**Pneumatic lift-rotate unit for pallet conveyors**

**Who needs it**
- Builders of assembly lines, who fit it into existing conveyors and leave its upkeep to the customer's fitters.
- It lifts a stopped pallet off the belts, turns it half round and sets it down again.

**Targets**
- Payload 50 kg with the pallet; turn 180 degrees, both ways.
- Pallets are up to 640 x 400 mm. Weight may sit at the corners, with its centre at most 50 mm off the middle.
- Lift at least 45 mm.
- Half turn within 2 s with an even load, 3.5 s with all the weight at the corners.
- Pallet square to the track within 0.5 degrees, so that it re-enters its guides.
- If the air is dumped, a raised pallet stays up. Trapped air can be released by hand.
- At most 25 kg.
- Two shifts a day, indoors, in light dust.

**What it fits**
- Two bearers with upward 10 mm T-slots, 392 mm apart. Their top is the mounting face; 190 mm is free below it.
- Conveyor rails 325 mm apart inside.
- The pallet's flat plate runs 168 mm above the mounting face. Under it is a metal frame 10 mm deep, 300.5 to 301 mm square inside. Passing frames must clear the parked unit by 5 mm.
- The line's guard sheets need a soft seat along the unit's front and back.
- Air at 5 to 6 bar through four 8 mm hoses from the line's valves; 24 V DC signals through one 8-pin M12 plug. Pneumatics to ISO 4414.

**Making and price**
- 200 a year, at a middle price: common spares matter more than the lowest cost.
- The maker is a milling and turning shop. It can pay for small tools, but not for casting or forging tools for large pieces.
- Fitters assemble it with hand tools.

---

## What the pallet asks for

An even 50 kg on a 640 x 400 pallet has 50 x (0.64² + 0.40²) / 12 = 2.4 kg m². With everything at the corners, 377 mm out, it has 7.1 kg m². Stopping that is the hard case; lifting is easy. Even if the whole 20 kg unit moved, the lift would carry 70 x 9.81 = 690 N.

The stroke adds up from the line: 5 mm under the passing frame, 10 mm of frame and 45 mm of lift, plus 3.6 mm for grippers that stand proud when parked. That is 63.6 mm, so I take 70.

## Choices that set the layout

| Question | Chosen | Rejected, and why |
|---|---|---|
| Lift | two cylinders at opposite corners, two columns at the others | One cylinder, bolted to the base beside the rotary drive's opening, stands about 100 mm off centre: 690 N x 0.1 m = 69 N m of racking. One under the drive needs a cage below the base and covers the drive's ports. |
| Turn | vane cylinder, 128 mm across, on the lift plate | A rack drive with a 40 mm pinion needs 63 mm of stroke and pistons at both ends, so a far longer opening in the base. An electric drive needs a power supply that the line doesn't offer. |
| Table bearing | crossed roller bearing, 60 x 90 x 13 | The vane cylinder's own bearings, 7 mm wide and 53 mm apart, would see 2.8 kN from the end stop. |
| End stops | dog on the table, dampers at 86 mm radius | Stopping inside the drive puts 129 N m through its key: 129 / 0.011 = 11.7 kN. |
| Grip | rocking pads | Fixed pads 298 mm across leave up to 1.5 mm a side: 1.5 / 128 = 0.67 degrees lost. |

## Lifting level with two cylinders

Each cylinder has a 63 mm bore. Together they push 0.5 x 2 x 3,117 = 3.1 kN at 5 bar before friction, and are rated at 2.8 kN. A smaller bore would lift the load too; the spare force costs air.

A 12 mm push rod joins each piston rod to a rod head under the lift plate. The head floats in a flange, 1 mm to each side and 2.5 mm lengthwise, so a cylinder slightly off its place bends no rod. With both pistons at the top, the rods are turned until both heads bear, then locked. Both cylinders share one supply line and one exhaust needle per direction.

Two 28 mm columns take tilt and the reaction of the turn. Each runs in two 30 mm bushes, 65 mm between centres.

## Holding the pallet when the air goes

A pilot-operated check valve feeds each side of the pistons. Each pilot branches from the other side's line, ahead of that line's check valve. When the line dumps its air, both pilots vent and both valves shut. The load needs only 690 / 6,234 = 0.11 MPa under the pistons. Each valve has a manual vent.

## Turning and stopping

The vane chamber is 96 mm across and 38 mm high, round a 30 mm rotor. It gives 0.5 x 38 x (48² - 15²) / 2 = 19.8 N m at 5 bar before friction, and is rated at 17. Under steady acceleration both load cases need about 5 N m, plus friction.

The speed is set so that the table arrives with at most 15 J. Arrival speed is then √(30 / inertia), and the turn takes 2π divided by that: 1.8 s for 2.4 kg m² and 3.1 s for 7.1. The needles can slow it further, to 4.65 s at 15.9 kg m².

The drive adds 19.8 / 0.086 x 0.010 = 2.3 J over the damper's 10 mm. The sum of 17.3 J, or 17.8 J at 6 bar, is within the damper's 20 J. For that the needles must be set at 6 bar: a setting made at 5 bar can bring a fifth more energy at 6 bar, and 1.2 x 15 + 2.8 = 20.8 J is too much. At 5 bar the turn then takes up to √1.2 times as long, 1.95 and 3.35 s. At 6 bar the average force is 1.78 kN. The dog arrives 6.7 degrees off square, so a guided pin in each stop sleeve pushes the damper straight.

The pallet is braked over 10 / 86 = 0.116 rad, with 15 / 0.116 = 129 N m on average. The columns, 260 mm apart, each take 0.5 kN sideways. At full lift the plate is 112 mm above the upper bush's centre, which carries 0.5 x 177 / 65 = 1.36 kN, or 1.6 MPa.

A parallel key joins the drive to the hub. It is tight in the shaft and slides in the hub, so assembly puts no thrust on the rotor's bearings. Its play doesn't reach the end angles, which the dog sets.

## Gripping the frame

Four heads carry the pallet's plate. Each has two sprung pads. The plate presses them flat, and their lips swing out 1.2 mm, from 298 to 300.4 mm across. That leaves 0.05 to 0.3 mm a side in the frame, at nominal sizes. The tolerances of heads and pads can use up the 0.05, so the width over the pressed pads has to be worked out with them before release.

## Materials and processes

At 200 a year, large pieces are cut from stock. Only the pads, 1,600 a year, earn a mould.

| Pieces | Material | Process and what it asks |
|---|---|---|
| Base plate, lift plate, turntable, centring heads, damper blocks | aluminium 6061-T6 | milled; round inside corners |
| Air manifold | aluminium 6061-T6 | sawn from flat bar, drilled; straight bores |
| Guide housings, bearing drum, bearing retainer | aluminium 6061-T6 | turned; main fits cut in one chucking |
| Guide columns | hardened shaft steel | faced, tapped, ground; one plain diameter |
| Push rods | stainless steel 303 | turned; thread reliefs |
| Rod heads, rod flanges | steel 11SMnPb30 | turned |
| Service props | steel 11SMnPb30 | turned from hexagon bar; thread reliefs |
| Spindle, hub | steel C45 | turned; hub keyway broached |
| Stop dog | steel C45 | milled, striking end hardened |
| Clamp ring, sensor brackets | steel S355 | laser-cut, flat |
| Cable arm, strip clips | stainless steel 304 | laser-cut, bent |
| Edge strips | TPE | extruded profile, sawn |
| Pads | PA6-GF30 | moulded; drafted and cored |
| Pad springs | stainless steel 304 | coiled |

Cylinders, main bearing, dampers, valves, fittings, switches and fasteners are bought.

## Hoses and cables

Four hoses stay on the base and feed the lift. Two more hang in loops to the vane cylinder. Both turn sensors' cables run down an arm on the lift plate, through a notch in the base, and flex only below it. Magnetic switches report top and bottom. Nothing passes to the turntable.

## Building and servicing it

Guides and cylinders go under the base first. The lift stage comes down with one column fitted; the second is pushed up through its bushes and then tightened, so that it finds its own place. Turntable and hub follow. The vane cylinder then goes on from below, with its shaft centred by the hub, before the manifold closes its way. With the manifold and its hoses off, it can be changed without opening the main bearing. Holes in the turntable reach the drum's screws, and a nipple greases the bearing. Clips hold the soft edge strips for the guard.

Trapped air is no support for work underneath, so two steel props are stowed upright on the base plate. They are 100 mm tall, 1.5 mm short of the parked turntable. With the lift at the top and the air still on, the current to the line's detented valves is locked off, so that neither lift nor turn can start. The props are then screwed into two holes under the ends of the lift plate, where 128.5 mm of height takes prop and 12 mm stud. Until both stand, only the air holds the lift. With hands clear and the current back on, it is let down onto them, 41.5 mm above its parked place, and the air is shut off and released. Even with 6 bar pressing down, they carry 0.69 + 3.5 = 4.2 kN together, or 8.4 MPa in 17 mm hexagon bar.

## Check against the brief

The changes called for below aren't in the model yet, and all of them hold up its release.

- **50 kg:** met for lifting, 2.8 kN against 0.69 kN. With the weight 50 mm off the middle, 490 x 0.05 = 25 N m of tilt puts at most 25 / 0.065 = 0.38 kN on a bush, whose friction the spare 2.1 kN covers. The end stops are sized on average force; their peak load is to be tested.
- **45 mm lift:** met. The heads rise to 218.5 mm, 50.5 above the plate's running height.
- **5 mm under passing frames:** 5.9 mm at the raised pads, at nominal sizes. That is thin, so the parked height is to be measured on each unit and set by the push rods' threads.
- **Room:** met. The unit reaches 167 mm below the mounting face, and is 298 mm across the parked pads and 315.6 mm across the stowed props, which leaves 4.7 mm to each rail. Its corners sweep beyond the rails, so the turn may start only at the top.
- **180 degrees in 2 and 3.5 s:** 1.8 and 3.1 s calculated at 6 bar, up to 1.95 and 3.35 s at 5 bar, each with the needles set for that load at 6 bar; to be tested. The needles are set by hand, so a line that mixes both loads must run at the slower setting and misses the 2 s. One 2 s setting for both, made at 5 bar, can bring a fifth more energy at 6 bar, so it needs dampers for at least 1.2 x 7.1 x π² / 2 + 2.8 = 45 J; blocks, columns and pads then have to be worked out for the harder stop.
- **0.5 degrees:** pad play gives 0.3 / 128 = 0.13; the whole chain is to be tested.
- **Raised pallet stays up:** to be tested for dumped air, missed for a torn hose. Trapped air can leak, and a torn hose between valve and cylinder lets the lift down, so this is no support for work underneath. One valve now carries the load for both cylinders; each must have its own in its rear port, where room, a new place for the flow control that slows a start with empty cylinders, and a level descent have to be worked out. Work underneath is done only with both steel props between base plate and lift plate. Release by hand: by the valves' vents; whether a hand reaches them at the rear ports is to be checked.
- **25 kg:** 20 kg estimated; to be weighed.
- **Air, signals, T-slots, guard seat:** met, with four 8 mm ports rated 10 bar against 6, four 24 V signals through one 8-pin M12 connector, T-bolts 392 mm apart for 10 mm slots, and soft strips along both 415 mm edges.
- **ISO 4414, two-shift life in light dust:** to be assessed and tested, with the column wipers and the spindle seal in place.
- **Hand tools:** keys and spanners fit the fasteners; a trial build must show that they reach them, and that bushes, seal and dowels go in with a hand press.
- **Price:** not costed.

Three weak spots remain. The lift cylinders have no mechanical link, so the columns take any difference between them. One cylinder pushing alone at 6 bar racks them with 1.87 kN x 0.125 m = 234 N m; columns, bushes and column screws must be worked out for that before release. Needles opened too far overload the dampers, so a fixed orifice in each turning line must cap the speed at what the 45 J dampers take with all the weight at the corners; its bore is to be found by test. The turn has no brake, so a dump in mid-turn lets the table coast; the pallet's sweep, 377 mm in radius, must lie behind a guard that stays locked until the table is still.

design.py (build123d, millimetres) builds the pieces and their assembly, and ends with product, the parts list, where each made piece names the folder of its shop programs. Its other words: bodies: what moves as one, the first standing still; joins: how the copies of a body hold; joints: a tree, each at 0 in the pose drawn; holds_by: the pair that keeps a setting, or hand, or load; flexible: thin and springy; stops: copies that meet at the end of a range; followers: pushed along until they touch; springs: their two ends; cables: drawn only; order: each copy with the way it comes from, and how far; show: about six seconds of the product at work; stands: false if it is held, hung or bolted down; mounted: what a wall, door or bench holds; hosted: borne by the machine named in part_of; part_of: the larger machine; carries: the load of its use; yearly: how many are made in a year; spec: the ratings, loads, sizes and flows of such a product; turn: leaves its place by turning; drives: what moves each axis; tools: tool points with their payload; tolerances: datums, sizes and fits that matter, by piece. Part 1 of 3:

FILE: design.py
"""Pneumatic lift-rotate unit for a pallet conveyor: size 2, 50 kg, 180 degrees, parked at the bottom of its lift."""
import math

from build123d import *


# ---- Fits and fasteners
SLIP = 0.02  # off a pilot that goes into an H7 bore
LEAD_IN = 0.5
PITCH = {4: 0.7, 5: 0.8, 6: 1, 8: 1.25, 10: 1.5}
CLEAR = {4: 4.5, 5: 5.5, 6: 6.6, 8: 9}
COUNTERBORE = {4: (8, 4.5), 5: (10, 5.5), 8: (15, 8.3)}  # diameter, depth
CAP_HEAD = {4: (7, 4, 3), 5: (8.5, 5, 4), 6: (10, 6, 5), 8: (13, 8, 6)}  # ISO 4762: diameter, height, key
LOW_HEAD = {8: (13, 5, 5)}  # DIN 7984
DOWEL_D, DOWEL_SHORT, DOWEL_LONG = 5, 12, 20
PRESS = 0.03  # reamed under a pin that is pressed in
DOWEL_PRESS_D, DOWEL_SLIP_D = DOWEL_D - PRESS, DOWEL_D + 0.03  # a dowel is pressed into one piece and slips into the other
DOWEL_SLOT_L = 6  # the second dowel of a pair stands in a slot, which takes up the error of their pitch
SEAL_SQUEEZE = 0.6
G18_D, G18_PITCH, G18_L = 9.73, 0.907, 6  # ISO 228 G1/8

# ---- Axes
STROKE = 70
TURN = 180
PAD_ROCK = 14
DAMPER_STROKE = 10

# ---- Base plate
BASE_L, BASE_W, BASE_T, BASE_CORNER, BASE_CHAMFER = 415, 227, 14, 2, 0.8
OPENING_D = 136
ROD_HOLE_D = 31
CYLINDER_AT = [(-105.5, 67.5), (105.5, -67.5)]
COLUMN_AT = [(-109, -71), (109, 71)]
CYLINDER_COUNTERBORE_D = 14
T_BOLT_X, T_BOLT_Y = 196, 64.5
T_BOLT_L, T_BOLT_DROP = 30, 5.5  # the head hangs this far under the plate, behind the lips of a 10 mm slot
CLIP_X, CLIP_Y = 163, 91
NOTCH_D, NOTCH_AT = 32, (60, 54)  # in the edge of the opening, for the cable arm
HOUSING_COUNTERSINK_D = 6.5

# ---- Service props: stowed upright, just below the turntable; for work underneath they go into the inner holes, under the lift plate
PROP_FLATS, PROP_L, PROP_STUD, PROP_RELIEF_D, PROP_RELIEF_W = 17, 100, 12, 6, 2.7
PROP_STOWED, PROP_USED = [(148, -20), (-148, 20)], [(122, -20), (-122, 20)]

# ---- Edge strips and clips
STRIP_W, STRIP_H, STRIP_WALL, STRIP_Y = 15.5, 10, 1.8, 103.5
CLIP_W, CLIP_T, CLIP_BEND, CLIP_FOOT, CLIP_ARM, CLIP_CORNER = 13, 1.5, 1.5, 19.5, 15, 1.5
CLIP_PINCH = 0.8  # each clip squeezes the soft strip by this much

# ---- Lift cylinders: ISO 21287, bore 63
CYL_SIDE, CYL_CORNER, CYL_L, CYL_CAP = 77, 9, 120, 14
CYL_BORE, CYL_HOLES, CYL_ROD_D, CYL_ROD_OUT = 63, 56.5, 16, 8
CYL_ROD_FLATS = 13
CYL_SLOT_AT, CYL_SLOT_W, CYL_SLOT_MOUTH, CYL_SLOT_DEEP, CYL_SLOT_LIP = 5.75, 6.4, 5.2, 5.5, 1.5
CYL_SPIGOT = 2
CYL_PORT_X, CYL_PORT_IN = 17, 7.5
PISTON_H = CYL_L - 2 * (CYL_CAP + CYL_SPIGOT) - STROKE
PISTON_Z = CYL_CAP + CYL_SPIGOT - CYL_L
SWITCH_L, SWITCH_SPOT = 28, 6  # it senses this far behind its tip

# ---- Guides
HOUSING_D, HOUSING_L, HOUSING_PROUD, HOUSING_EDGE = 44, 111, 37.5, 1.5
HOUSING_FLANGE_D, HOUSING_FLANGE_T = 68, 8
HOUSING_CIRCLE = 57
COLUMN_D, COLUMN_L, COLUMN_PLAY = 28, 218.5, 0.04  # f7 in the bushes
COLUMN_SEAT, COLUMN_THREAD, COLUMN_EDGE = 2, 16, 0.3
COLUMN_SEATS = (COLUMN_D, COLUMN_D + 0.4)  # the first column locates the lift plate; the second takes its place from its bushes
COLUMN_HOLE_D, COLUMN_COUNTERBORE = 8.4, (15, 5.3)  # for a low head, which leaves 5.7 of plate under it
BUSH_D, BUSH_L, BUSH_SPAN = 32, 30, 95
WIPER_MOUTH, WIPER_RIM = 33, 1.5
WIPER_D, WIPER_H, WIPER_GROOVE, WIPER_GRIP = 36, 4, 4.15, 0.2  # each wiper snaps into a groove behind the rim
SHOULDER_D, SHOULDER_L, SHOULDER_HEAD_D, SHOULDER_HEAD_H = 10, 16, 16, 7  # ISO 7379

# ---- Push rods and their floating couplings
ROD_D, ROD_SHANK, ROD_FLATS, ROD_FLATS_L = 12, 37, 11, 7
ROD_STUD_LOW, ROD_STUD_HIGH, ROD_RELIEF_D, ROD_RELIEF_W = 14, 24, 7.7, 3.15
FLANGE_D, FLANGE_T, FLANGE_CIRCLE = 42, 12, 33
ROD_HEAD_D, ROD_HEAD_T, ROD_HEAD_L, ROD_NECK_D, ROD_NECK_FLATS, ROD_NECK_FLATS_L = 22, 4, 17, 15, 13, 5
FLOAT_SIDE, FLOAT_END = 1, 2.5  # the head's play in its flange: more than a cylinder can stand off its place, or differ in stroke

# ---- Lift plate
LIFT_L, LIFT_W, LIFT_T, LIFT_CORNER, LIFT_GAP = 266, 217, 13, 2, 58.5
LIFT_HOLE_D, LIFT_HOLE_CIRCLE = 10, 42
LIFT_BORE = 90

# ---- Rotary cylinder
ROTARY_D, ROTARY_L, ROTARY_CAP = 128, 62.5, 8.5
ROTARY_CIRCLE, ROTARY_PILOT, ROTARY_SCREW_SEAT = 112, 3, 51
ROTARY_PILOT_D = 85  # clear of the lift plate: its shaft in the hub centres it, so that its bearings and the main bearing don't fight
CHAMBER_D, CHAMBER_H, CHAMBER_TOP, ROTOR_D, VANE_T = 96, 38, 10, 30, 10
ROTARY_PORT_X, ROTARY_PORT_Y = 24, -8
JOURNAL_D, JOURNAL_BEARING_D, JOURNAL_BEARING_B = 25, 37, 7  # 6805
SHAFT_D, SHAFT_L = 22, 62
KEY_B, KEY_L, KEY_SHAFT_DEEP, KEY_HUB_DEEP, KEY_DOWN, KEY_ANGLE = 6, 25, 3.5, 2.8, 5, 135  # DIN 6885 A

# ---- Main bearing
DRUM_D, DRUM_H, DRUM_CIRCLE = 139, 25, 125
DRUM_SPIGOT, DRUM_BORE, DRUM_FLOOR = 3, 81, 4.5
BEARING_D, BEARING_OD, BEARING_B, BEARING_PITCH, BEARING_ROLLER = 60, 90, 13, 74.2, 4.9
BEARING_PINCH, SEAT_BAND = 0.2, 0.03  # each seat is this much shorter than its ring, which may be 0.1 narrow: 0.07 to 0.23 is left to clamp it
GREASE_ANGLE, GREASE_WAY_D, GREASE_SPOT_D, GREASE_SPOT_DEEP, GREASE_THREAD = 60, 3, 10, 0.5, 7.5
NIPPLE_D, NIPPLE_STUD, NIPPLE_FLATS, NIPPLE_HEX_H, NIPPLE_BEAD_D = 6, 5.5, 7, 3, 6.5  # DIN 71412 A
RETAINER_D, RETAINER_H, RETAINER_CIRCLE, RETAINER_BORE = 112, 8.5, 100, 80
SEAL_OD, SEAL_B = 85, 7
SPINDLE_D, SPINDLE_M5_DEEP, SPINDLE_DOWEL_DEEP = 70, 7, 6
CLAMP_D, CLAMP_BORE, CLAMP_T, CLAMP_CIRCLE = 68, 36, 6, 48
M4_DEEP = 9.5

# ---- Turntable and hub
TABLE_T, TABLE_GAP = 14, 5
RIM_OUT, RIM_IN, SPOKE_W, WEB_W, DISC_D = 119.5, 109.5, 46, 56, 145
TABLE_TIP, TABLE_TIP_R = 131, 6
WINDOW_R, ROOT_R = 6, 3.5
ACCESS_D = 10
HUB_D, HUB_PROUD, HUB_EDGE, HUB_CIRCLE, HUB_DOWEL_ANGLE = 76, 6, 1.5, 60, 240
HUB_SUNK, HUB_RECESS_D, HUB_BOSS_D, HUB_BOSS_L = 3, HUB_D + 0.4, 36, 22
HUB_BORE, HUB_KEYWAY = SHAFT_D, KEY_B + SLIP  # H7 and H9: the bore bears the key's side force, and the keyed shaft slides in, with no thrust on the rotor's bearings
HUB_DOWEL_CLEAR = 5.3  # this dowel only clocks hub and turntable; the boss centres them and the screws carry the torque

# ---- End stops
DOG_AT, DOG_HOLE_X, DOG_HOLE_Y = 86, 8.5, 4.5
DOG_L, DOG_W, DOG_H, DOG_HOLE_DEEP, DOG_DOWEL_DEEP = 28, 18, 28.5, 10, 7
BLOCK_L, BLOCK_W, BLOCK_H, BLOCK_CORNER, BLOCK_Y, BLOCK_SCREWS = 36, 13, 25, 2, 62, 24
BLOCK_COUNTERBORE, BLOCK_DOWEL_DEEP = (9.5, 5), 4.5
DAMPER_D, DAMPER_PITCH, DAMPER_L, DAMPER_Z, PLUNGER_D = 14, 1.5, 66, 15, 5
# The dog arrives 6.7 degrees off the damper's axis. The stop sleeve is a side-load adapter: its guided pin takes that, and pushes the plunger straight.
SLEEVE_D, SLEEVE_L, SLEEVE_PIN_D = 18, 38, 8
SLEEVE_GUIDE, SLEEVE_ROOM_D, SLEEVE_COLLAR_D, SLEEVE_COLLAR_T = 14, 12, 11, 2
DAMPER_FRONT = SLEEVE_GUIDE + SLEEVE_COLLAR_T + DAMPER_STROKE + 1

# ---- Turn sensors: under the dog's leading edge at each end, so that they switch in the last millimetre before the stop
SENSOR_D, SENSOR_L, SENSOR_GAP, SENSOR_SLOT_W = 12, 40, 1, 13
SENSOR_X, SENSOR_Y, SENSOR_SHIFT = 78, DOG_W / 2 + 1, 3  # each can be shifted so far either way along the dog's path
BRACKET_L, BRACKET_W, BRACKET_T, BRACKET_CORNER, BRACKET_SCREWS = 58, 20, 4, 3, 38

# ---- Cable arm: carries both sensor cables through the base plate, so that they flex only in the loop under it
ARM_AT, ARM_W, ARM_L, ARM_FOOT, ARM_T, ARM_BEND, ARM_CORNER = (60, 56), 24, 150, 32, 2, 2, 3
ARM_FOOT_HOLES, ARM_CLIP_X, ARM_CLIP_Z = [(0, 12), (0, 24)], -6, (-60, -143)
RUN_R, RUN_CLIP_ANGLES = 72, (140, 90)  # the far sensor's cable runs round the rotary cylinder under the lift plate
P_CLIP_W, P_CLIP_T, P_CLIP_BEND, P_CLIP_HOLE, P_CLIP_REACH, P_CLIP_TAIL, P_CLIP_LEGS = 10, 1.2, 1, 4.4, 8, 5, 2.6

# ---- Centring heads and pads
HEAD_AT, HEAD_FACE, HEAD_H, HEAD_W, HEAD_STEP, HEAD_SCREWS = 138, 139, 19, 55, 13, 20
HEAD_STEP_R, HEAD_CHAMFER = 5.5, 0.7  # the step's root is round
HEAD_DOWEL_Y, HEAD_DOWEL_DEEP = 14, 5.5
PAD_AT, PAD_SLOT_W, PAD_SLOT_DEEP = 113.3, 13.2, 10
PIN_D, PIN_L, PIN_IN, PIN_PLAY = 6, 24, 5, 0.2
PAD_W, PAD_STEM_W, PAD_WING_X, PAD_WING_Z = 28.6, 13, 7, -3.7
PAD_NOSE, PAD_LIP, PAD_FOOT = (15.6, PIN_IN), (16.2, 3), (4, -13)  # x outward and z up, from the pin
PAD_WALL, PAD_DRAFT, PAD_CORE_R, PAD_HEEL_GAP = 2.5, 1, 0.6, 0.4
SPRING_D, SPRING_WIRE, SPRING_COILS, SPRING_FREE = 4.5, 0.5, 8, 20
SPRING_DROP, SPRING_SEAT, SPRING_HOLE_D, SPRING_HOLE_DEEP = 7.7, 5.5, 5, 6
SPRING_L = SPRING_SEAT + PAD_SLOT_DEEP - PIN_IN + SPRING_HOLE_DEEP

# ---- Air and signals
MANIFOLD_L, MANIFOLD_W, MANIFOLD_H, MANIFOLD_Y, MANIFOLD_SCREWS = 92, 22, 50, 81, 76
LIFT_PORT_Z, TURN_PORT_Z, PORT_THREAD, PORT_DRILL = (-13, -36), -33, 8, 8.8
BANJO_Z, BANJO_OUT, BANJO_KNOB = 8, 22, 33.5
TEE_Z, TEE_OUT = 13, 20
HOLDING_D, HOLDING_H, HOLDING_KNOB, HOLDING_Z, HOLDING_OUT, PILOT_Z, PILOT_OUT = 15, 32, 42, 13, 26, 26, 20
SUPPLY_TUBE_D, SUPPLY_BORE, PILOT_TUBE_D, PILOT_BORE = 8, 6, 4, 2.5  # push-in tube, 8 x 1 and 4 x 0.75
CLAW_IN, CLAW_L, CLAW_BITE, CLAW_PLAY = 4, 1.5, 0.3, 0.2  # a push-in port's collet, and its groove in a plug-in stem
PILOT_TEE_L, PILOT_TEE_NECK, PILOT_TEE_Z, PILOT_TEE_OUT, PILOT_TEE_WALL = 40, 5, 20, 18, 2.5
PILOT_BEND, PILOT_LEADS = 15, (4, 27)  # each pilot tube's bend radius, and its straight run into the valve
BOX_AT, BOX_L, BOX_W, BOX_H, BOX_EAR, BOX_SCREWS, BOX_PITCH = (130, 3), 62, 26, 26, 4, 74, 15
BOX_CONNECTOR_Z = 18  # leaves a finger's room between its coupling nut and the base plate
PLUG_L, PLUG_THREAD, SOCKET_DEEP, CABLE_D = 26, 7, 8, 3

# ---- Levels above the lowest screw head
BASE_TOP = COLUMN_L + SHOULDER_L + SHOULDER_HEAD_H - COLUMN_SEAT - LIFT_GAP
BASE_UNDER = BASE_TOP - BASE_T
LIFT_UNDER = BASE_TOP + LIFT_GAP
LIFT_TOP = LIFT_UNDER + LIFT_T
BEARING_UNDER = LIFT_TOP + DRUM_FLOOR
TABLE_UNDER = LIFT_TOP + DRUM_H + TABLE_GAP
TABLE_TOP = TABLE_UNDER + TABLE_T
SPINDLE_FLANGE = TABLE_UNDER - BEARING_UNDER - BEARING_B
SPINDLE_L = SPINDLE_FLANGE + BEARING_B - BEARING_PINCH
HOUSING_TOP = BASE_T + HOUSING_PROUD
BUSH_TOP = HOUSING_TOP - WIPER_RIM - WIPER_GROOVE
BUSH_UNDER = BUSH_TOP - BUSH_SPAN
RECESS_FLOOR = DRUM_FLOOR + BEARING_B - BEARING_PINCH

UP, DOWN = (Align.CENTER, Align.CENTER, Align.MIN), (Align.CENTER, Align.CENTER, Align.MAX)


def polar(radius, angle, about=(0, 0)):
    return about[0] + radius * math.cos(math.radians(angle)), about[1] + radius * math.sin(math.radians(angle))


def circle_of(count, diameter, start=0, about=(0, 0)):
    return [polar(diameter / 2, start + 360 * k / count, about) for k in range(count)]


def corners_of(x, y, about=(0, 0)):
    return [(about[0] + a * x, about[1] + b * y) for a, b in ((1, 1), (-1, 1), (-1, -1), (1, -1))]


def level(z, points):
    return [(x, y, z) for x, y in points]


def chamfered(corners):
    """The (radius, z) points of a turned wall, from its corners (diameter, z) or (diameter, z, chamfer); both ends run out into faces."""
    points = []
    for k, (d, z, *cut) in enumerate(corners[1:-1], 1):
        for other in (corners[k - 1], corners[k + 1]) if cut else ():
            dr, dz = (other[0] - d) / 2, other[1] - z
            points.append((d / 2 + cut[0] * dr / math.hypot(dr, dz), z + cut[0] * dz / math.hypot(dr, dz)))
        if not cut:
            points.append((d / 2, z))
    return points


def outside(*corners):
    return chamfered([(0, corners[0][1]), *corners, (0, corners[-1][1])])


def inside(*corners):
    return chamfered([(2 * corners[0][0], corners[0][1]), *corners, (2 * corners[-1][0], corners[-1][1])])


# ---- Hole patterns that two pieces share
CYLINDER_SCREWS = [p for at in CYLINDER_AT for p in corners_of(CYL_HOLES / 2, CYL_HOLES / 2, at)]
HOUSING_HOLES = circle_of(4, HOUSING_CIRCLE, 45)
HOUSING_SCREWS = [p for at in COLUMN_AT for p in circle_of(4, HOUSING_CIRCLE, 45, at)]
T_BOLTS = corners_of(T_BOLT_X, T_BOLT_Y)
CLIP_SCREWS = corners_of(CLIP_X, CLIP_Y)
MANIFOLD_HOLES = circle_of(2, MANIFOLD_SCREWS)
MANIFOLD_SCREWS_AT = circle_of(2, MANIFOLD_SCREWS, 0, (0, MANIFOLD_Y))
BOX_SCREWS_AT = circle_of(2, BOX_SCREWS, 0, BOX_AT)
BOX_PORTS = [(k - 1.5) * BOX_PITCH for k in range(4)]
FLANGE_HOLES = circle_of(2, FLANGE_CIRCLE, 45)
FLANGE_SCREWS = [p for at in CYLINDER_AT for p in circle_of(2, FLANGE_CIRCLE, 45, at)]
BLOCK_AT = [(DOG_AT, BLOCK_Y), (-DOG_AT, BLOCK_Y)]
BLOCK_HOLES = circle_of(2, BLOCK_SCREWS)
BLOCK_SCREWS_AT = [p for at in BLOCK_AT for p in circle_of(2, BLOCK_SCREWS, 0, at)]
LIFT_HOLES = [p for at in CYLINDER_AT for p in circle_of(4, LIFT_HOLE_CIRCLE, 0, at) if math.dist(p, BLOCK_AT[1]) > BLOCK_W]
SENSOR_AT = [(SENSOR_X, SENSOR_Y), (-SENSOR_X, SENSOR_Y)]
BRACKET_HOLES = circle_of(2, BRACKET_SCREWS, 90)
BRACKET_SCREWS_AT = [p for at in SENSOR_AT for p in circle_of(2, BRACKET_SCREWS, 90, at)]
ARM_SCREWS_AT = [(ARM_AT[0] + x, ARM_AT[1] + y) for x, y in ARM_FOOT_HOLES]
ARM_CLIP_HOLES = [(ARM_CLIP_X + CABLE_D + P_CLIP_REACH, 0, z) for z in ARM_CLIP_Z]
RUN_SCREWS_AT = [polar(RUN_R + CABLE_D / 2 + P_CLIP_REACH, a) for a in RUN_CLIP_ANGLES]
LIFT_M4_HOLES = BRACKET_SCREWS_AT + ARM_SCREWS_AT + RUN_SCREWS_AT
ROTARY_SCREWS = circle_of(4, ROTARY_CIRCLE, 45)
ROTARY_CAP_SCREWS = circle_of(4, ROTARY_CIRCLE)
ROTARY_PORTS = circle_of(2, 2 * ROTARY_PORT_X, 0, (0, ROTARY_PORT_Y))
DRUM_SCREWS = circle_of(6, DRUM_CIRCLE, 30)
RETAINER_SCREWS = circle_of(8, RETAINER_CIRCLE, 22.5)
CLAMP_SCREWS = circle_of(8, CLAMP_CIRCLE)
HUB_SCREWS = circle_of(6, HUB_CIRCLE, 30)
HUB_DOWEL = polar(HUB_CIRCLE / 2, HUB_DOWEL_ANGLE)
DOG_SCREWS, DOG_DOWELS = corners_of(DOG_HOLE_X, DOG_HOLE_Y)[::2], corners_of(DOG_HOLE_X, DOG_HOLE_Y)[1::2]
DOG_SCREWS_AT, DOG_DOWELS_AT = ([(DOG_AT + x, y) for x, y in holes] for holes in (DOG_SCREWS, DOG_DOWELS))
DOG_SLOT_ANGLE = -math.degrees(math.atan2(DOG_HOLE_Y, DOG_HOLE_X))
DIAGONALS = (45, 135, 225, 315)
HEAD_HOLES = [(0, 0), (HEAD_SCREWS, 0)]
HEAD_DOWELS = circle_of(2, 2 * HEAD_DOWEL_Y, 90, (HEAD_SCREWS / 2, 0))
HEAD_SCREWS_AT, HEAD_DOWELS_AT = ([polar(y, a + 90, polar(HEAD_AT + x, a)) for a in DIAGONALS for x, y in holes] for holes in (HEAD_HOLES, HEAD_DOWELS))

# ---- Walls of the turned pieces, from the top down
HOUSING_OUT = outside((HOUSING_D - SLIP, HOUSING_TOP), (HOUSING_D - SLIP, 0), (HOUSING_FLANGE_D, 0, LEAD_IN), (HOUSING_FLANGE_D, -HOUSING_FLANGE_T, LEAD_IN),
                      (HOUSING_D, -HOUSING_FLANGE_T), (HOUSING_D, HOUSING_TOP - HOUSING_L, LEAD_IN))
HOUSING_IN = inside((WIPER_MOUTH, HOUSING_TOP, 0.3), (WIPER_MOUTH, BUSH_TOP), (BUSH_D, BUSH_TOP - LEAD_IN), (BUSH_D, BUSH_UNDER + LEAD_IN),
                    (WIPER_MOUTH, BUSH_UNDER), (WIPER_MOUTH, HOUSING_TOP - HOUSING_L, 0.3))
COLUMN_OUT = outside((COLUMN_D - COLUMN_PLAY, 0, COLUMN_EDGE), (COLUMN_D - COLUMN_PLAY, -COLUMN_L, 1))
ROD_OUT = outside((10, ROD_SHANK + ROD_STUD_HIGH, 1), (10, ROD_SHANK + ROD_RELIEF_W), (ROD_RELIEF_D, ROD_SHANK + ROD_RELIEF_W), (ROD_RELIEF_D, ROD_SHANK), (ROD_D, ROD_SHANK),
                  (ROD_D, 0), (ROD_RELIEF_D, 0), (ROD_RELIEF_D, -ROD_RELIEF_W), (10, -ROD_RELIEF_W), (10, -ROD_STUD_LOW, 1))
ROD_HEAD_OUT = outside((ROD_HEAD_D, 0, LEAD_IN), (ROD_HEAD_D, -ROD_HEAD_T, 0.3), (ROD_NECK_D, -ROD_HEAD_T), (ROD_NECK_D, -ROD_HEAD_L, LEAD_IN))
FLANGE_OUT = outside((FLANGE_D, 0, LEAD_IN), (FLANGE_D, -FLANGE_T, 1))
FLANGE_IN = inside((ROD_HEAD_D + 2 * FLOAT_SIDE, 0, LEAD_IN), (ROD_HEAD_D + 2 * FLOAT_SIDE, -ROD_HEAD_T - FLOAT_END),
                   (ROD_NECK_D + 2 * FLOAT_SIDE, -ROD_HEAD_T - FLOAT_END), (ROD_NECK_D + 2 * FLOAT_SIDE, -FLANGE_T, LEAD_IN))
DRUM_OUT = outside((DRUM_D, DRUM_H, 1), (DRUM_D, 0, LEAD_IN), (LIFT_BORE - SLIP, 0), (LIFT_BORE - SLIP, -DRUM_SPIGOT, LEAD_IN))
DRUM_IN = inside((RETAINER_D, DRUM_H, LEAD_IN), (RETAINER_D, RECESS_FLOOR), (BEARING_OD, RECESS_FLOOR, LEAD_IN), (BEARING_OD, DRUM_FLOOR), (DRUM_BORE, DRUM_FLOOR), (DRUM_BORE, -DRUM_SPIGOT, LEAD_IN))
RETAINER_OUT = outside((RETAINER_D - 0.1, RETAINER_H, LEAD_IN), (RETAINER_D - 0.1, 0, 1))
RETAINER_IN = inside((SEAL_OD, RETAINER_H, LEAD_IN), (SEAL_OD, RETAINER_H - SEAL_B), (RETAINER_BORE, RETAINER_H - SEAL_B), (RETAINER_BORE, 0))
SPINDLE_OUT = outside((SPINDLE_D, 0, LEAD_IN), (SPINDLE_D, -SPINDLE_FLANGE, 1), (BEARING_D - SLIP / 2, -SPINDLE_FLANGE), (BEARING_D - SLIP / 2, -SPINDLE_L, LEAD_IN))
SPINDLE_IN = inside((HUB_BOSS_D, 0, LEAD_IN), (HUB_BOSS_D, -SPINDLE_L, LEAD_IN))
HUB_T = HUB_PROUD + HUB_SUNK
HUB_OUT = outside((HUB_D, HUB_T), (HUB_D, 0, LEAD_IN), (HUB_BOSS_D - SLIP, 0), (HUB_BOSS_D - SLIP, -HUB_BOSS_L, 1))
HUB_IN = inside((HUB_BORE, HUB_T, LEAD_IN), (HUB_BORE, -HUB_BOSS_L, 1))
GREASE_PORT = Rot(0, 0, GREASE_ANGLE) * Pos(DRUM_D / 2 - GREASE_SPOT_DEEP, 0, DRUM_FLOOR + BEARING_B / 2) * Rot(0, 90, 0)
GREASE_WAY_L = (DRUM_D - BEARING_OD) / 2


def pad_frame(side):
    """A pad's pin in its head: x out through the face, y along the pin."""
    return Pos(-HEAD_AT, 0, 0) * Rot(0, 0, -45 * side) * Pos(HEAD_FACE - PIN_IN, side * PAD_AT, HEAD_H - PIN_IN)


# ======== Made pieces: the base

def make_base_plate():
    with BuildPart() as plate:
        with BuildSketch() as outline:
            Rectangle(BASE_L, BASE_W)
            chamfer(outline.vertices(), BASE_CORNER)
        extrude(amount=-BASE_T)
        with Locations(COLUMN_AT):
            Hole(HOUSING_D / 2)
        chamfer(plate.edges().filter_by(GeomType.CIRCLE), BASE_CHAMFER)
        Hole(OPENING_D / 2)
        with Locations(NOTCH_AT):
            Hole(NOTCH_D / 2)
        with Locations(CYLINDER_AT):
            Hole(ROD_HOLE_D / 2)
        with Locations(CYLINDER_SCREWS):
            CounterBoreHole(CLEAR[8] / 2, CYLINDER_COUNTERBORE_D / 2, COUNTERBORE[8][1])
        with Locations(T_BOLTS):
            Hole(CLEAR[8] / 2)
        with Locations(HOUSING_SCREWS):
            CounterSinkHole(5 / 2, HOUSING_COUNTERSINK_D / 2, counter_sink_angle=90)
        for size, holes in ((5, CLIP_SCREWS), (6, MANIFOLD_SCREWS_AT), (4, BOX_SCREWS_AT), (8, PROP_STOWED + PROP_USED)):
            with Locations(holes):
                Hole(size / 2)
    return plate.part


def strip_section():
    """The open channel that takes the guard's edge: (y, z) from the foot of its back."""
    back, mouth = STRIP_H / 3, STRIP_W - 6
    arcs = lambda r: [polar(r, a, (back, STRIP_H - back)) for a in range(90, 181, 15)] + [polar(r, a, (back, back)) for a in range(180, 271, 15)]
    low, high = STRIP_WALL, STRIP_H - STRIP_WALL
    lower_arm = [(mouth, 0), (STRIP_W, 2), (STRIP_W, 3.2), (mouth + 1, low + 0.4), (mouth, low + 1.4), (mouth - 1, low + 1.4), (mouth - 1.5, low)]
    upper_arm = [(mouth - 1.5, high), (mouth - 1, high - 1.4), (mouth, high - 1.4), (mouth + 1, high), (STRIP_W, STRIP_H - 1.2), (STRIP_W, STRIP_H)]
    return arcs(back) + lower_arm + arcs(back - STRIP_WALL)[::-1] + upper_arm


def make_edge_strip():
    points = strip_section()
    with BuildPart() as strip:
        with BuildSketch(Plane.YZ):
            with BuildLine():
                for k in (0, 7, 21, 28):
                    ThreePointArc(points[k], points[k + 3], points[k + 6])
                for run in (points[6:8], points[13:22], points[27:29], points[34:] + points[:1]):
                    Polyline(*run)
            make_face()
        extrude(amount=BASE_L / 2, both=True)
    return strip.part


CLIP_RISE = STRIP_H - CLIP_PINCH


def make_strip_clip():
    """Origin: under the foot, in the plane of the strip's back."""
    with BuildPart() as clip:
        with BuildSketch(Plane.YZ) as side:
            Polygon((-CLIP_FOOT, 0), (0, 0), (0, CLIP_RISE), (CLIP_ARM, CLIP_RISE), (CLIP_ARM, CLIP_RISE + CLIP_T), (-CLIP_T, CLIP_RISE + CLIP_T), (-CLIP_T, CLIP_T), (-CLIP_FOOT, CLIP_T), align=None)
            for corner, radius in (((0, 0), CLIP_BEND + CLIP_T), ((-CLIP_T, CLIP_T), CLIP_BEND), ((0, CLIP_RISE), CLIP_BEND), ((-CLIP_T, CLIP_RISE + CLIP_T), CLIP_BEND + CLIP_T)):
                fillet(side.vertices().sort_by_distance(corner)[0], radius)
        extrude(amount=CLIP_W / 2, both=True)
        ends = clip.edges().filter_by(Axis.Z).group_by(Axis.Y)
        fillet(ends[0] + ends[-1], CLIP_CORNER)
        with Locations((0, CLIP_Y - STRIP_Y, CLIP_T)):
            Hole(CLEAR[5] / 2)
    return clip.part


def make_guide_housing():
    with BuildPart() as housing:
        with BuildSketch(Plane.XZ) as half:
            Polygon(*HOUSING_OUT, *HOUSING_IN[::-1], align=None)
            fillet(half.vertices().sort_by_distance(HOUSING_OUT[0])[0], HOUSING_EDGE)
        revolve(axis=Axis.Z)
        with Locations((0, 0, BUSH_TOP), (0, 0, BUSH_UNDER - WIPER_GROOVE)):
            Cylinder(WIPER_D / 2, WIPER_GROOVE, align=UP, mode=Mode.SUBTRACT)
        with Locations(HOUSING_HOLES):
            Hole(CLEAR[5] / 2)
    return housing.part


def make_service_prop():
    """Turned from hexagon bar. Its stud screws into the base plate; its top bears the lift plate."""
    with BuildPart() as prop:
        with BuildSketch():
            RegularPolygon(PROP_FLATS / 2, 6, major_radius=False)
        extrude(amount=PROP_L)
        with BuildSketch(Plane.XZ):
            Polygon((0, 0), *outside((PROP_RELIEF_D, 0), (PROP_RELIEF_D, -PROP_RELIEF_W), (8, -PROP_RELIEF_W), (8, -PROP_STUD, 1)), (0, -PROP_STUD), align=None)
        revolve(axis=Axis.Z)
    return prop.part


MANIFOLD_TURN_PORTS = circle_of(2, 2 * ROTARY_PORT_X)
INLET_DEEP, OUTLET_DEEP = 11, 23


def make_air_manifold():
    """Two ports run straight through for the lift; two turn down for the rotary cylinder. Ports are G1/8."""
    with BuildPart() as block:
        with BuildSketch():
            Rectangle(MANIFOLD_L, MANIFOLD_W)
        extrude(amount=-MANIFOLD_H)
        with Locations(MANIFOLD_HOLES):
            Hole(CLEAR[6] / 2)
        with Locations([Pos(0, MANIFOLD_W / 2, z) * Rot(-90, 0, 0) for z in LIFT_PORT_Z]):
            Hole(G18_D / 2)
        with Locations([Pos(x, MANIFOLD_W / 2, TURN_PORT_Z) * Rot(-90, 0, 0) for x, _ in MANIFOLD_TURN_PORTS]):
            Hole(G18_D / 2, PORT_THREAD)
            Hole(PORT_DRILL / 2, INLET_DEEP)
        with Locations([Pos(x, 0, -MANIFOLD_H) * Rot(180, 0, 0) for x, _ in MANIFOLD_TURN_PORTS]):
            Hole(G18_D / 2, PORT_THREAD)
            Hole(PORT_DRILL / 2, OUTLET_DEEP)
    return block.part


# ======== Made pieces: the lift stage

def make_guide_column():
    with BuildPart() as column:
        with BuildSketch(Plane.XZ):
            Polygon((0, 0), *COLUMN_OUT, (0, -COLUMN_L), align=None)
        revolve(axis=Axis.Z)
        with Locations((0, 0, 0), (0, 0, -COLUMN_L)):
            Hole(8 / 2, COLUMN_THREAD)
    return column.part


def make_push_rod():
    with BuildPart() as rod:
        with BuildSketch(Plane.XZ):
            Polygon((0, ROD_OUT[0][1]), *ROD_OUT, (0, ROD_OUT[-1][1]), align=None)
        revolve(axis=Axis.Z)
        with Locations(level(ROD_SHANK, circle_of(2, ROD_FLATS + ROD_D, 90))):  # spanner flats
            Box(ROD_D, ROD_D, ROD_FLATS_L, align=DOWN, mode=Mode.SUBTRACT)
    return rod.part


def make_rod_head():
    """Screwed onto the push rod. Its face lifts the plate; its collar draws the plate down by the flange."""
    with BuildPart() as head:
        with BuildSketch(Plane.XZ):
            Polygon((0, 0), *ROD_HEAD_OUT, (0, -ROD_HEAD_L), align=None)
        revolve(axis=Axis.Z)
        Hole(10 / 2)
        with Locations(level(-ROD_HEAD_L, circle_of(2, ROD_NECK_FLATS + ROD_NECK_D, 90))):  # spanner flats
            Box(ROD_NECK_D, ROD_NECK_D, ROD_NECK_FLATS_L, align=UP, mode=Mode.SUBTRACT)
    return head.part


def make_rod_flange():
    """Shuts the rod head in under the lift plate, with play."""
    with BuildPart() as flange:
        with BuildSketch(Plane.XZ):
            Polygon(*FLANGE_OUT, *FLANGE_IN[::-1], align=None)
        revolve(axis=Axis.Z)
        with Locations(FLANGE_HOLES):
            Hole(5 / 2)
    return flange.part


def sensor_slots():
    with BuildSketch() as slots:
        with Locations(SENSOR_AT):
            SlotCenterToCenter(2 * SENSOR_SHIFT, SENSOR_SLOT_W, rotation=90)
    return slots.sketch


def make_lift_plate():
    slots = sensor_slots()
    with BuildPart() as plate:
        with BuildSketch() as outline:
            Rectangle(LIFT_L, LIFT_W)
            chamfer(outline.vertices(), LIFT_CORNER)
        extrude(amount=LIFT_T)
        Hole(LIFT_BORE / 2)
        chamfer(plate.edges().filter_by(GeomType.CIRCLE), LEAD_IN)
        extrude(slots, LIFT_T, mode=Mode.SUBTRACT)
        for place, seat in zip(COLUMN_AT, COLUMN_SEATS):
            with Locations(place):
                Hole(seat / 2, COLUMN_SEAT)
        for hole, (d, deep), holes in ((COLUMN_HOLE_D, COLUMN_COUNTERBORE, COLUMN_AT), (CLEAR[5], COUNTERBORE[5], FLANGE_SCREWS)):
            with Locations(level(LIFT_T, holes)):
                CounterBoreHole(hole / 2, d / 2, deep)
        for d, holes in ((LIFT_HOLE_D, LIFT_HOLES), (5, DRUM_SCREWS + BLOCK_SCREWS_AT), (6, ROTARY_SCREWS), (DOWEL_PRESS_D, BLOCK_AT)):
            with Locations(holes):
                Hole(d / 2)
        with Locations(LIFT_M4_HOLES):
            Hole(4 / 2, M4_DEEP)
    return plate.part


def bracket_outline():
    with BuildSketch() as outline:
        RectangleRounded(BRACKET_W, BRACKET_L, BRACKET_CORNER)
        with Locations(BRACKET_HOLES):
            SlotCenterToCenter(2 * SENSOR_SHIFT, CLEAR[4], rotation=90, mode=Mode.SUBTRACT)
    return outline.sketch


def make_sensor_bracket():
    outline = bracket_outline()
    with BuildPart() as bracket:
        extrude(outline, BRACKET_T)
        Hole(SENSOR_D / 2)  # M12 x 1
    return bracket.part


def make_cable_arm():
    """Origin: on top of the foot, in the plane of the face that carries the clips."""
    with BuildPart() as arm:
        with BuildSketch(Plane.YZ) as side:
            Polygon((0, 0), (0, -ARM_L), (ARM_T, -ARM_L), (ARM_T, -ARM_T), (ARM_FOOT, -ARM_T), (ARM_FOOT, 0), align=None)
            for corner, radius in (((0, 0), ARM_BEND + ARM_T), ((ARM_T, -ARM_T), ARM_BEND)):
                fillet(side.vertices().sort_by_distance(corner)[0], radius)
        extrude(amount=ARM_W / 2, both=True)
        fillet(arm.edges().filter_by(Axis.Z).group_by(Axis.Y)[-1] + arm.edges().filter_by(Axis.Y).group_by(Axis.Z)[0], ARM_CORNER)
        with Locations(ARM_FOOT_HOLES):
            Hole(CLEAR[4] / 2, ARM_T)
        with Locations([Pos(*hole) * Rot(90, 0, 0) for hole in ARM_CLIP_HOLES]):
            Hole(4 / 2, ARM_T)
    return arm.part


def make_bearing_drum():
    with BuildPart() as drum:
        with BuildSketch(Plane.XZ):
            Polygon(*DRUM_OUT, *DRUM_IN[::-1], align=None)
        revolve(axis=Axis.Z)
        with Locations(level(DRUM_H, DRUM_SCREWS)):
            CounterBoreHole(CLEAR[5] / 2, COUNTERBORE[5][0] / 2, COUNTERBORE[5][1])
        with Locations(level(RECESS_FLOOR, RETAINER_SCREWS)):
            Hole(4 / 2, M4_DEEP)
        with Locations(GREASE_PORT):  # leads to the groove round the bearing's outer ring
            Cylinder(GREASE_SPOT_D / 2, 2 * GREASE_SPOT_DEEP, align=UP, mode=Mode.SUBTRACT)
            Hole(NIPPLE_D / 2, GREASE_THREAD)
            Hole(GREASE_WAY_D / 2, GREASE_WAY_L)
    return drum.part


def make_bearing_retainer():
    with BuildPart() as retainer:
        with BuildSketch(Plane.XZ):
            Polygon(*RETAINER_OUT, *RETAINER_IN[::-1], align=None)
        revolve(axis=Axis.Z)
        with Locations(level(RETAINER_H, RETAINER_SCREWS)):
            CounterBoreHole(CLEAR[4] / 2, COUNTERBORE[4][0] / 2, COUNTERBORE[4][1])
    return retainer.part


def make_damper_block():
    with BuildPart() as block:
        with BuildSketch():
            RectangleRounded(BLOCK_L, BLOCK_W, BLOCK_CORNER)
        extrude(amount=BLOCK_H)
        with Locations(Pos(0, 0, DAMPER_Z) * Rot(90, 0, 0)):
            Hole(DAMPER_D / 2)
        with Locations(level(BLOCK_H, BLOCK_HOLES)):
            CounterBoreHole(CLEAR[5] / 2, BLOCK_COUNTERBORE[0] / 2, BLOCK_COUNTERBORE[1])
        Hole(DOWEL_SLIP_D / 2, BLOCK_DOWEL_DEEP)
    return block.part


# ======== Made pieces: what turns

def make_spindle():
    with BuildPart() as spindle:
        with BuildSketch(Plane.XZ):
            Polygon(*SPINDLE_OUT, *SPINDLE_IN[::-1], align=None)
        revolve(axis=Axis.Z)
        with Locations(HUB_SCREWS):
            Hole(5 / 2, SPINDLE_M5_DEEP)
        with Locations(HUB_DOWEL):
            Hole(DOWEL_PRESS_D / 2, SPINDLE_DOWEL_DEEP)
        with Locations(level(-SPINDLE_L, CLAMP_SCREWS)):
            Hole(4 / 2, M4_DEEP)
    return spindle.part


def make_clamp_ring():
    with BuildPart() as ring:
        with BuildSketch():
            Circle(CLAMP_D / 2)
            Circle(CLAMP_BORE / 2, mode=Mode.SUBTRACT)
            with Locations(CLAMP_SCREWS):
                Circle(CLEAR[4] / 2, mode=Mode.SUBTRACT)
        extrude(amount=CLAMP_T)
    return ring.part


def make_hub():
    with BuildPart() as hub:
        with BuildSketch(Plane.XZ) as half:
            Polygon(*HUB_OUT, *HUB_IN[::-1], align=None)
            fillet(half.vertices().sort_by_distance(HUB_OUT[0])[0], HUB_EDGE)
        revolve(axis=Axis.Z)
        with Locations(level(HUB_T, HUB_SCREWS)):
            CounterBoreHole(CLEAR[5] / 2, COUNTERBORE[5][0] / 2, COUNTERBORE[5][1])
        with Locations(HUB_DOWEL):
            Hole(HUB_DOWEL_CLEAR / 2)
        with BuildSketch():  # keyway to DIN 6885
            Rectangle(HUB_BORE / 2 + KEY_HUB_DEEP, HUB_KEYWAY, rotation=KEY_ANGLE, align=(Align.MIN, Align.CENTER))
        extrude(amount=HUB_BOSS_L, both=True, mode=Mode.SUBTRACT)
    return hub.part


def turntable_outline():
    with BuildSketch() as outline:
        Rectangle(3 * TABLE_TIP, SPOKE_W, rotation=45)
        Rectangle(3 * TABLE_TIP, SPOKE_W, rotation=-45)
        Rectangle(2 * TABLE_TIP, 2 * TABLE_TIP, mode=Mode.INTERSECT)
        Rectangle(2 * RIM_OUT, 2 * RIM_OUT)
        fillet([v for v in outline.vertices() if max(abs(v.X), abs(v.Y)) < RIM_OUT + 0.1], ROOT_R)
        fillet([v for v in outline.vertices() if min(abs(v.X), abs(v.Y)) > TABLE_TIP - 0.1], TABLE_TIP_R)
    return outline.sketch


def turntable_window(split=False):
    """The window on the +x side; split, the web that carries the dog runs through it."""
    apex = SPOKE_W / math.sqrt(2)
    with BuildSketch() as window:
        Polygon((apex, 0), (RIM_IN, apex - RIM_IN), (RIM_IN, RIM_IN - apex), align=None)
        if split:
            Rectangle(3 * RIM_IN, WEB_W, mode=Mode.SUBTRACT)
            fillet(window.vertices(), WINDOW_R)
        else:
            Circle(DISC_D / 2, mode=Mode.SUBTRACT)
            fillet([v for v in window.vertices() if v.X < DISC_D / 2 - 1], ROOT_R)
            fillet(window.vertices().group_by(Axis.X)[-1], WINDOW_R)
    return window.sketch


def make_turntable():
    outline, window, split_window = turntable_outline(), turntable_window(), turntable_window(split=True)
    with BuildPart() as table:
        with BuildSketch():
            add(outline)
            add(split_window, mode=Mode.SUBTRACT)
            with PolarLocations(0, 3, 90, 270):
                add(window, mode=Mode.SUBTRACT)
        extrude(amount=TABLE_T)
        chamfer(table.faces().sort_by(Axis.Z)[-1].edges(), LEAD_IN)
        with Locations((0, 0, TABLE_T)):
            CounterBoreHole(HUB_BOSS_D / 2, HUB_RECESS_D / 2, HUB_SUNK)
        chamfer([e for e in table.edges().filter_by(GeomType.CIRCLE) if abs(e.radius - HUB_BOSS_D / 2) < 0.01 and e.center().Z > 1], LEAD_IN)
        with Locations(level(TABLE_T, DOG_SCREWS_AT)):
            CounterBoreHole(CLEAR[5] / 2, COUNTERBORE[5][0] / 2, COUNTERBORE[5][1])
        for d, holes in ((ACCESS_D, DRUM_SCREWS), (CLEAR[5], HUB_SCREWS), (8, HEAD_SCREWS_AT), (DOWEL_PRESS_D, DOG_DOWELS_AT + HEAD_DOWELS_AT), (HUB_DOWEL_CLEAR, [HUB_DOWEL])):
            with Locations(holes):
                Hole(d / 2)
    return table.part


def make_stop_dog():
    with BuildPart() as dog:
        with BuildSketch():
            Rectangle(DOG_L, DOG_W)
        extrude(amount=-DOG_H)
        with Locations(DOG_SCREWS):
            Hole(5 / 2, DOG_HOLE_DEEP)
        with Locations(DOG_DOWELS[0]):
            Hole(DOWEL_SLIP_D / 2, DOG_DOWEL_DEEP)
        with BuildSketch(), Locations(DOG_DOWELS[1]):
            SlotOverall(DOWEL_SLOT_L, DOWEL_SLIP_D, rotation=DOG_SLOT_ANGLE)
        extrude(amount=-DOG_DOWEL_DEEP, mode=Mode.SUBTRACT)
    return dog.part


def head_outline():
    """Origin: the inner screw; x runs out along the turntable's diagonal."""
    tip, neck, side = HEAD_FACE * math.sqrt(2) - HEAD_AT, SPOKE_W / 2, HEAD_W / 2
    flank = [(0, neck), (HEAD_STEP, neck), (HEAD_STEP + side - neck, side), (tip - side, side)]
    with BuildSketch() as outline:
        with BuildLine():
            Polyline(*flank, (tip, 0), *[(x, -y) for x, y in flank[::-1]])
            ThreePointArc((0, -neck), (-neck, 0), (0, neck))
        make_face()
        fillet([v for v in outline.vertices() if abs(v.X - HEAD_STEP) < 0.01], HEAD_STEP_R)
        fillet(outline.vertices().sort_by(Axis.X)[-1], 1)
    return outline.sketch


def make_centring_head():
    outline, pins = head_outline(), [pad_frame(side) for side in (1, -1)]
    with BuildPart() as head:
        extrude(outline, HEAD_H, dir=(0, 0, 1))
        with Locations(level(HEAD_H, HEAD_HOLES)):
            CounterBoreHole(CLEAR[8] / 2, COUNTERBORE[8][0] / 2, COUNTERBORE[8][1])
        chamfer([e for e in head.faces().sort_by(Axis.Z)[-1].edges().filter_by(GeomType.CIRCLE) if e.is_closed], HEAD_CHAMFER)
        with Locations(HEAD_DOWELS[0]):
            Hole(DOWEL_SLIP_D / 2, HEAD_DOWEL_DEEP)
        with BuildSketch(), Locations(HEAD_DOWELS[1]):
            SlotOverall(DOWEL_SLOT_L, DOWEL_SLIP_D, rotation=90)
        extrude(amount=HEAD_DOWEL_DEEP, mode=Mode.SUBTRACT)
        with Locations([pin * Pos(PIN_IN, 0, 0) for pin in pins]):
            Box(2 * PAD_SLOT_DEEP, PAD_SLOT_W, 2 * HEAD_H, mode=Mode.SUBTRACT)
        with Locations([pin * Rot(90, 0, 0) for pin in pins]):
            Hole((PIN_D - PRESS) / 2, HEAD_W / 2)
        with Locations([pin * Pos(PIN_IN - PAD_SLOT_DEEP, 0, -SPRING_DROP) * Rot(0, 90, 0) for pin in pins]):
            Hole(SPRING_HOLE_D / 2, SPRING_HOLE_DEEP)
    return head.part

def make_pad():
    """A rocking jaw, drawn pressed flat, about its pin. The pallet's plate presses its nose down, which swings its lip out against the inside
    of the pallet's frame: so it centres the pallet and drives it round. Its tail stops it at rest; pressed, its heel stays clear,
    so that the heads bear the weight. It is cored out from behind."""
    draft, rock, back = math.tan(math.radians(PAD_DRAFT)), math.radians(PAD_ROCK), PIN_IN - PAD_SLOT_DEEP
    front = lambda z: PAD_LIP[0] + (z - PAD_LIP[1]) * (PAD_LIP[0] - PAD_FOOT[0]) / (PAD_LIP[1] - PAD_FOOT[1])
    floor = lambda z: (front(z) - 1.25 * PAD_WALL, z)
    seat = lambda z: ((SPRING_SEAT + z * math.sin(rock)) / math.cos(rock), z)
    top = lambda x: (x, PAD_NOSE[1] - (PAD_NOSE[0] - x) * draft)
    behind = lambda point, way: (back - 1, point[1] + way * (point[0] - back + 1) * draft)
    wedge = lambda y0, y1, lean: [(back - 1, y0 - lean), (PAD_LIP[0], y0), (PAD_LIP[0], y1), (back - 1, y1 + lean)]
    lean, ceiling = (PAD_LIP[0] - back + 1) * draft, PAD_NOSE[1] - PAD_WALL
    tail = top((back + top(-4)[1] * math.sin(rock)) / math.cos(rock))
    heel = (back + PAD_HEEL_GAP, PAD_FOOT[1] + (PAD_FOOT[0] - back) * draft)
    sill, step, wing_sill = PAD_FOOT[1] + 2, SPRING_D / 2 - SPRING_DROP - 0.5, PAD_WING_Z + PAD_WALL
    stem_pocket, wing_pocket = PAD_STEM_W / 2 - PAD_WALL + 0.3, (PAD_STEM_W / 2 + 0.4, PAD_W / 2 - PAD_WALL)
    features = [  # side view, plan view, mode
        ([tail, (back + PAD_HEEL_GAP, 0.6), heel, PAD_FOOT, PAD_LIP, PAD_NOSE], wedge(-PAD_STEM_W / 2, PAD_STEM_W / 2, -lean), Mode.ADD),
        ([top(PAD_WING_X), (PAD_WING_X + 0.4, PAD_WING_Z + 0.1), (front(PAD_WING_Z), PAD_WING_Z), PAD_LIP, PAD_NOSE], wedge(-PAD_W / 2, PAD_W / 2, -lean), Mode.ADD),
        ([behind(seat(sill), -1), seat(sill), seat(step), floor(step + 0.2), floor(ceiling), behind(floor(ceiling), 1)], wedge(-stem_pocket, stem_pocket, lean), Mode.SUBTRACT),
        *[([behind(floor(wing_sill), -1), floor(wing_sill), floor(ceiling), behind(floor(ceiling), 1)], wedge(y0, y1, lean), Mode.SUBTRACT)
          for y0, y1 in (wing_pocket, (-wing_pocket[1], -wing_pocket[0]))]]
    with BuildPart() as pad:
        for side_view, plan_view, mode in features:
            with BuildPart(mode=mode) as feature:
                with BuildSketch(Plane.XZ):
                    Polygon(*side_view, align=None)
                extrude(amount=PAD_W, both=True)
                with BuildSketch():
                    Polygon(*plan_view, align=None)
                extrude(amount=HEAD_H, both=True, mode=Mode.INTERSECT)
                if mode == Mode.SUBTRACT:
                    fillet([e for e in feature.edges() if e.center().X > back], PAD_CORE_R)
        Cylinder((PIN_D + PIN_PLAY) / 2, PAD_W, rotation=(90, 0, 0), mode=Mode.SUBTRACT)
    return pad.part


def make_pad_spring():
    return tube(SPRING_D, SPRING_D - 2 * SPRING_WIRE, SPRING_L)


# ======== Bought: fasteners and plain parts

def tube(d, bore, length, start=0, edge=0):
    with BuildPart() as ring:
        with BuildSketch(Plane.XY.offset(start)):
            Circle(d / 2)
            Circle(bore / 2, mode=Mode.SUBTRACT)
        extrude(amount=length)
        if edge:
            chamfer(ring.edges().filter_by(GeomType.CIRCLE), edge)
    return ring.part


def make_cap_screw(d, length, heads=CAP_HEAD):
    head, high, key = heads[d]
    with BuildPart() as screw:
        with BuildSketch(Plane.XZ):
            Polygon((0, high), *outside((head, high, d / 10), (head, 0), (d, 0), (d, -length, 0.6)), (0, -length), align=None)
        revolve(axis=Axis.Z)
        with BuildSketch(Plane.XY.offset(high)):
            RegularPolygon(key / 2, 6, major_radius=False)
        extrude(amount=-0.55 * high, mode=Mode.SUBTRACT)
    return screw.part


def make_button_screw():
    """ISO 7380 M5 x 10."""
    with BuildPart() as screw:
        with BuildSketch(Plane.XZ):
            with BuildLine():
                Polyline((1.9, 2.75), (0, 2.75), (0, -10), (1.9, -10), (2.5, -9.4), (2.5, 0), (4.75, 0), (4.75, 0.4))
                RadiusArc((4.75, 0.4), (1.9, 2.75), -5)
            make_face()
        revolve(axis=Axis.Z)
        with BuildSketch(Plane.XY.offset(2.75)):
            RegularPolygon(1.5, 6, major_radius=False)
        extrude(amount=-1.7, mode=Mode.SUBTRACT)
    return screw.part


def make_shoulder_screw():
    with BuildPart() as screw:
        with BuildSketch(Plane.XZ):
            top = SHOULDER_L + SHOULDER_HEAD_H
            Polygon((0, top), *outside((SHOULDER_HEAD_D, top, 0.8), (SHOULDER_HEAD_D, SHOULDER_L), (SHOULDER_D, SHOULDER_L), (SHOULDER_D, 0), (8, 0), (8, -13, 0.8)), (0, -13), align=None)
        revolve(axis=Axis.Z)
        with BuildSketch(Plane.XY.offset(top)):
            RegularPolygon(2.5, 6, major_radius=False)
        extrude(amount=-4, mode=Mode.SUBTRACT)
    return screw.part


def make_nut(d, flats, height):
    with BuildPart() as nut:
        with BuildSketch():
            RegularPolygon(flats / 2, 6, major_radius=False)
        extrude(amount=height)
        with BuildSketch(Plane.XZ):
            Polygon((d / 2, 0), (0.48 * flats, 0), (0.6 * flats, 0.07 * flats), (0.6 * flats, height - 0.07 * flats), (0.48 * flats, height), (d / 2, height), align=None)
        revolve(axis=Axis.Z, mode=Mode.INTERSECT)
    return nut.part


def make_flange_nut():
    hexagon = make_nut(8, 13, 8)
    with BuildPart() as nut:
        add(hexagon)
        with BuildSketch(Plane.XZ):
            Polygon((4, 0), (9.7, 0), (9.7, 1.2), (6.4, 3.6), (4, 3.6), align=None)
        revolve(axis=Axis.Z)
    return nut.part


def make_t_bolt():
    """M8 hammer-head bolt for a 10 mm slot; the head's bearing face is at z = 0."""
    with BuildPart() as bolt:
        with BuildSketch(Plane.XZ):
            Polygon((-9.5, 0), (-9.5, -2.5), (-4, -4.5), (4, -4.5), (9.5, -2.5), (9.5, 0), align=None)
        extrude(amount=4.2, both=True)
        with BuildSketch() as plan:
            Rectangle(19, 8.4)
            fillet([v for v in plan.vertices() if v.X * v.Y < 0], 3)
        extrude(amount=-5, mode=Mode.INTERSECT)
        Cylinder(4, T_BOLT_L, align=UP)
        chamfer(bolt.faces().sort_by(Axis.Z)[-1].edges(), 0.8)
    return bolt.part


def make_dowel(d, length):
    with BuildPart() as dowel:
        Cylinder(d / 2, length, align=UP)
        chamfer(dowel.edges().filter_by(GeomType.CIRCLE), LEAD_IN)
    return dowel.part


def make_key():
    with BuildPart() as key:
        with BuildSketch():
            SlotOverall(KEY_L, KEY_B)
        extrude(amount=KEY_B)
        chamfer(key.edges().group_by(Axis.Z)[0] + key.edges().group_by(Axis.Z)[-1], 0.3)
    return key.part


def make_wiper():
    with BuildPart() as wiper:
        with BuildSketch(Plane.XZ):
            lip, rim, top = (COLUMN_D - COLUMN_PLAY) / 2 - WIPER_GRIP, WIPER_D / 2, WIPER_H + WIPER_RIM
            Polygon((lip + 1, 0), (rim, 0), (rim, WIPER_H), (lip + 2.2, WIPER_H), (lip + 0.6, top), (lip, top), (lip, top - 0.8), (lip + 1, WIPER_H - 1), align=None)
        revolve(axis=Axis.Z)
    return wiper.part


def make_p_clip(d):
    """Lies on z = 0; the cable runs along y, the screw is at +x."""
    loop, bend, screw = (d + P_CLIP_T) / 2, P_CLIP_BEND + P_CLIP_T / 2, d / 2 + P_CLIP_REACH
    axis, upper, end = d / 2 + P_CLIP_T, P_CLIP_LEGS - P_CLIP_T / 2, screw + P_CLIP_TAIL
    fall = math.degrees(math.asin((axis - upper - bend) / (loop + bend)))
    knee = (loop + bend) * math.cos(math.radians(fall))
    with BuildPart() as band:
        with BuildLine(Plane.XZ) as path:
            Line((end, P_CLIP_T / 2), (0, P_CLIP_T / 2))
            CenterArc((0, axis), loop, -90, -270 - fall)
            CenterArc((knee, upper + bend), bend, 180 - fall, 90 + fall)
            Line((knee, upper), (end, upper))
        with BuildSketch(Plane(origin=(end, 0, P_CLIP_T / 2), x_dir=(0, 1, 0), z_dir=(-1, 0, 0))):
            Rectangle(P_CLIP_W, P_CLIP_T)
        sweep(path=path.line)
        with Locations((screw, 0)):
            Hole(P_CLIP_HOLE / 2)
        fillet(band.edges().filter_by(Axis.Z).group_by(Axis.X)[-1], 0.4 * P_CLIP_W)
    return band.part


def make_grease_nipple():
    with BuildPart() as nipple:
        Cylinder(NIPPLE_D / 2, NIPPLE_STUD, align=DOWN)
        chamfer(nipple.edges().group_by(Axis.Z)[0], 0.6)
        with BuildSketch():
            RegularPolygon(NIPPLE_FLATS / 2, 6, major_radius=False, rotation=30)
        extrude(amount=NIPPLE_HEX_H)
        with BuildSketch(Plane.XZ.shift_origin((0, 0, NIPPLE_HEX_H))):
            Polygon((0, 0), (3, 0), (2.45, 1.4), (2.45, 2.8), (NIPPLE_BEAD_D / 2, 3.8), (NIPPLE_BEAD_D / 2, 4.9), (1.6, 7.5), (0, 7.5), align=None)
        revolve(axis=Axis.Z)
        with Locations((0, 0, NIPPLE_HEX_H + 7.5)):
            Cylinder(1, 1, mode=Mode.SUBTRACT)
            with Locations((0, 0, -0.9)):  # the ball that closes it
                Sphere(0.9)
        with Locations((0, 0, -NIPPLE_STUD)):
            Cylinder(1.25, NIPPLE_STUD + NIPPLE_HEX_H, align=UP, mode=Mode.SUBTRACT)
    return nipple.part


def make_shaft_seal():
    with BuildPart() as seal:
        with BuildSketch(Plane.XZ):
            lip, rim = SPINDLE_D / 2, SEAL_OD / 2
            Polygon((rim, 0), (rim, SEAL_B), (lip + 1, SEAL_B), (lip + 1, 4), (lip, 2.5), (lip, 2), (lip + 1, 1), (lip + 3, 1), (lip + 3, SEAL_B - 2), (rim - 2, SEAL_B - 2), (rim - 2, 0), align=None)
        revolve(axis=Axis.Z)
    return seal.part


def make_bearing_outer_ring():
    p, h, c = BEARING_PITCH / 2 + 0.25, BEARING_ROLLER * 0.707, BEARING_B / 2
    with BuildPart() as ring:
        with BuildSketch(Plane.XZ):  # the V is the rollers' track
            Polygon((p, BEARING_B), *outside((BEARING_OD, BEARING_B, 0.65), (BEARING_OD, 0, 0.65)), (p, 0), (p, c - h), (p + h, c), (p, c + h), align=None)
            with Locations((BEARING_OD / 2, c)):  # grease groove
                Rectangle(1, 1.5, mode=Mode.SUBTRACT)
        revolve(axis=Axis.Z)
        with Locations(Rot(0, 0, GREASE_ANGLE) * Pos(0, 0, c) * Rot(0, 90, 0)):  # two grease holes
            Hole(0.7)
    return ring.part


def make_bearing_inner_ring():
    p, h, c = BEARING_PITCH / 2, BEARING_ROLLER * 0.707, BEARING_B / 2
    with BuildPart() as ring:
        with BuildSketch(Plane.XZ):
            Polygon(*inside((BEARING_D, BEARING_B, 0.65), (BEARING_D, 0, 0.65)), (p - 0.25, 0), (p - 0.25, c - h), (p, c - h), (p + h, c), (p, c + h), (p - 0.25, c + h), (p - 0.25, BEARING_B), align=None)
        revolve(axis=Axis.Z)
    return ring.part


# ======== Bought: lift cylinder, about the middle of its front face, ports toward -y

CYL_PORT_Z = (-CYL_PORT_IN, CYL_PORT_IN - CYL_L)
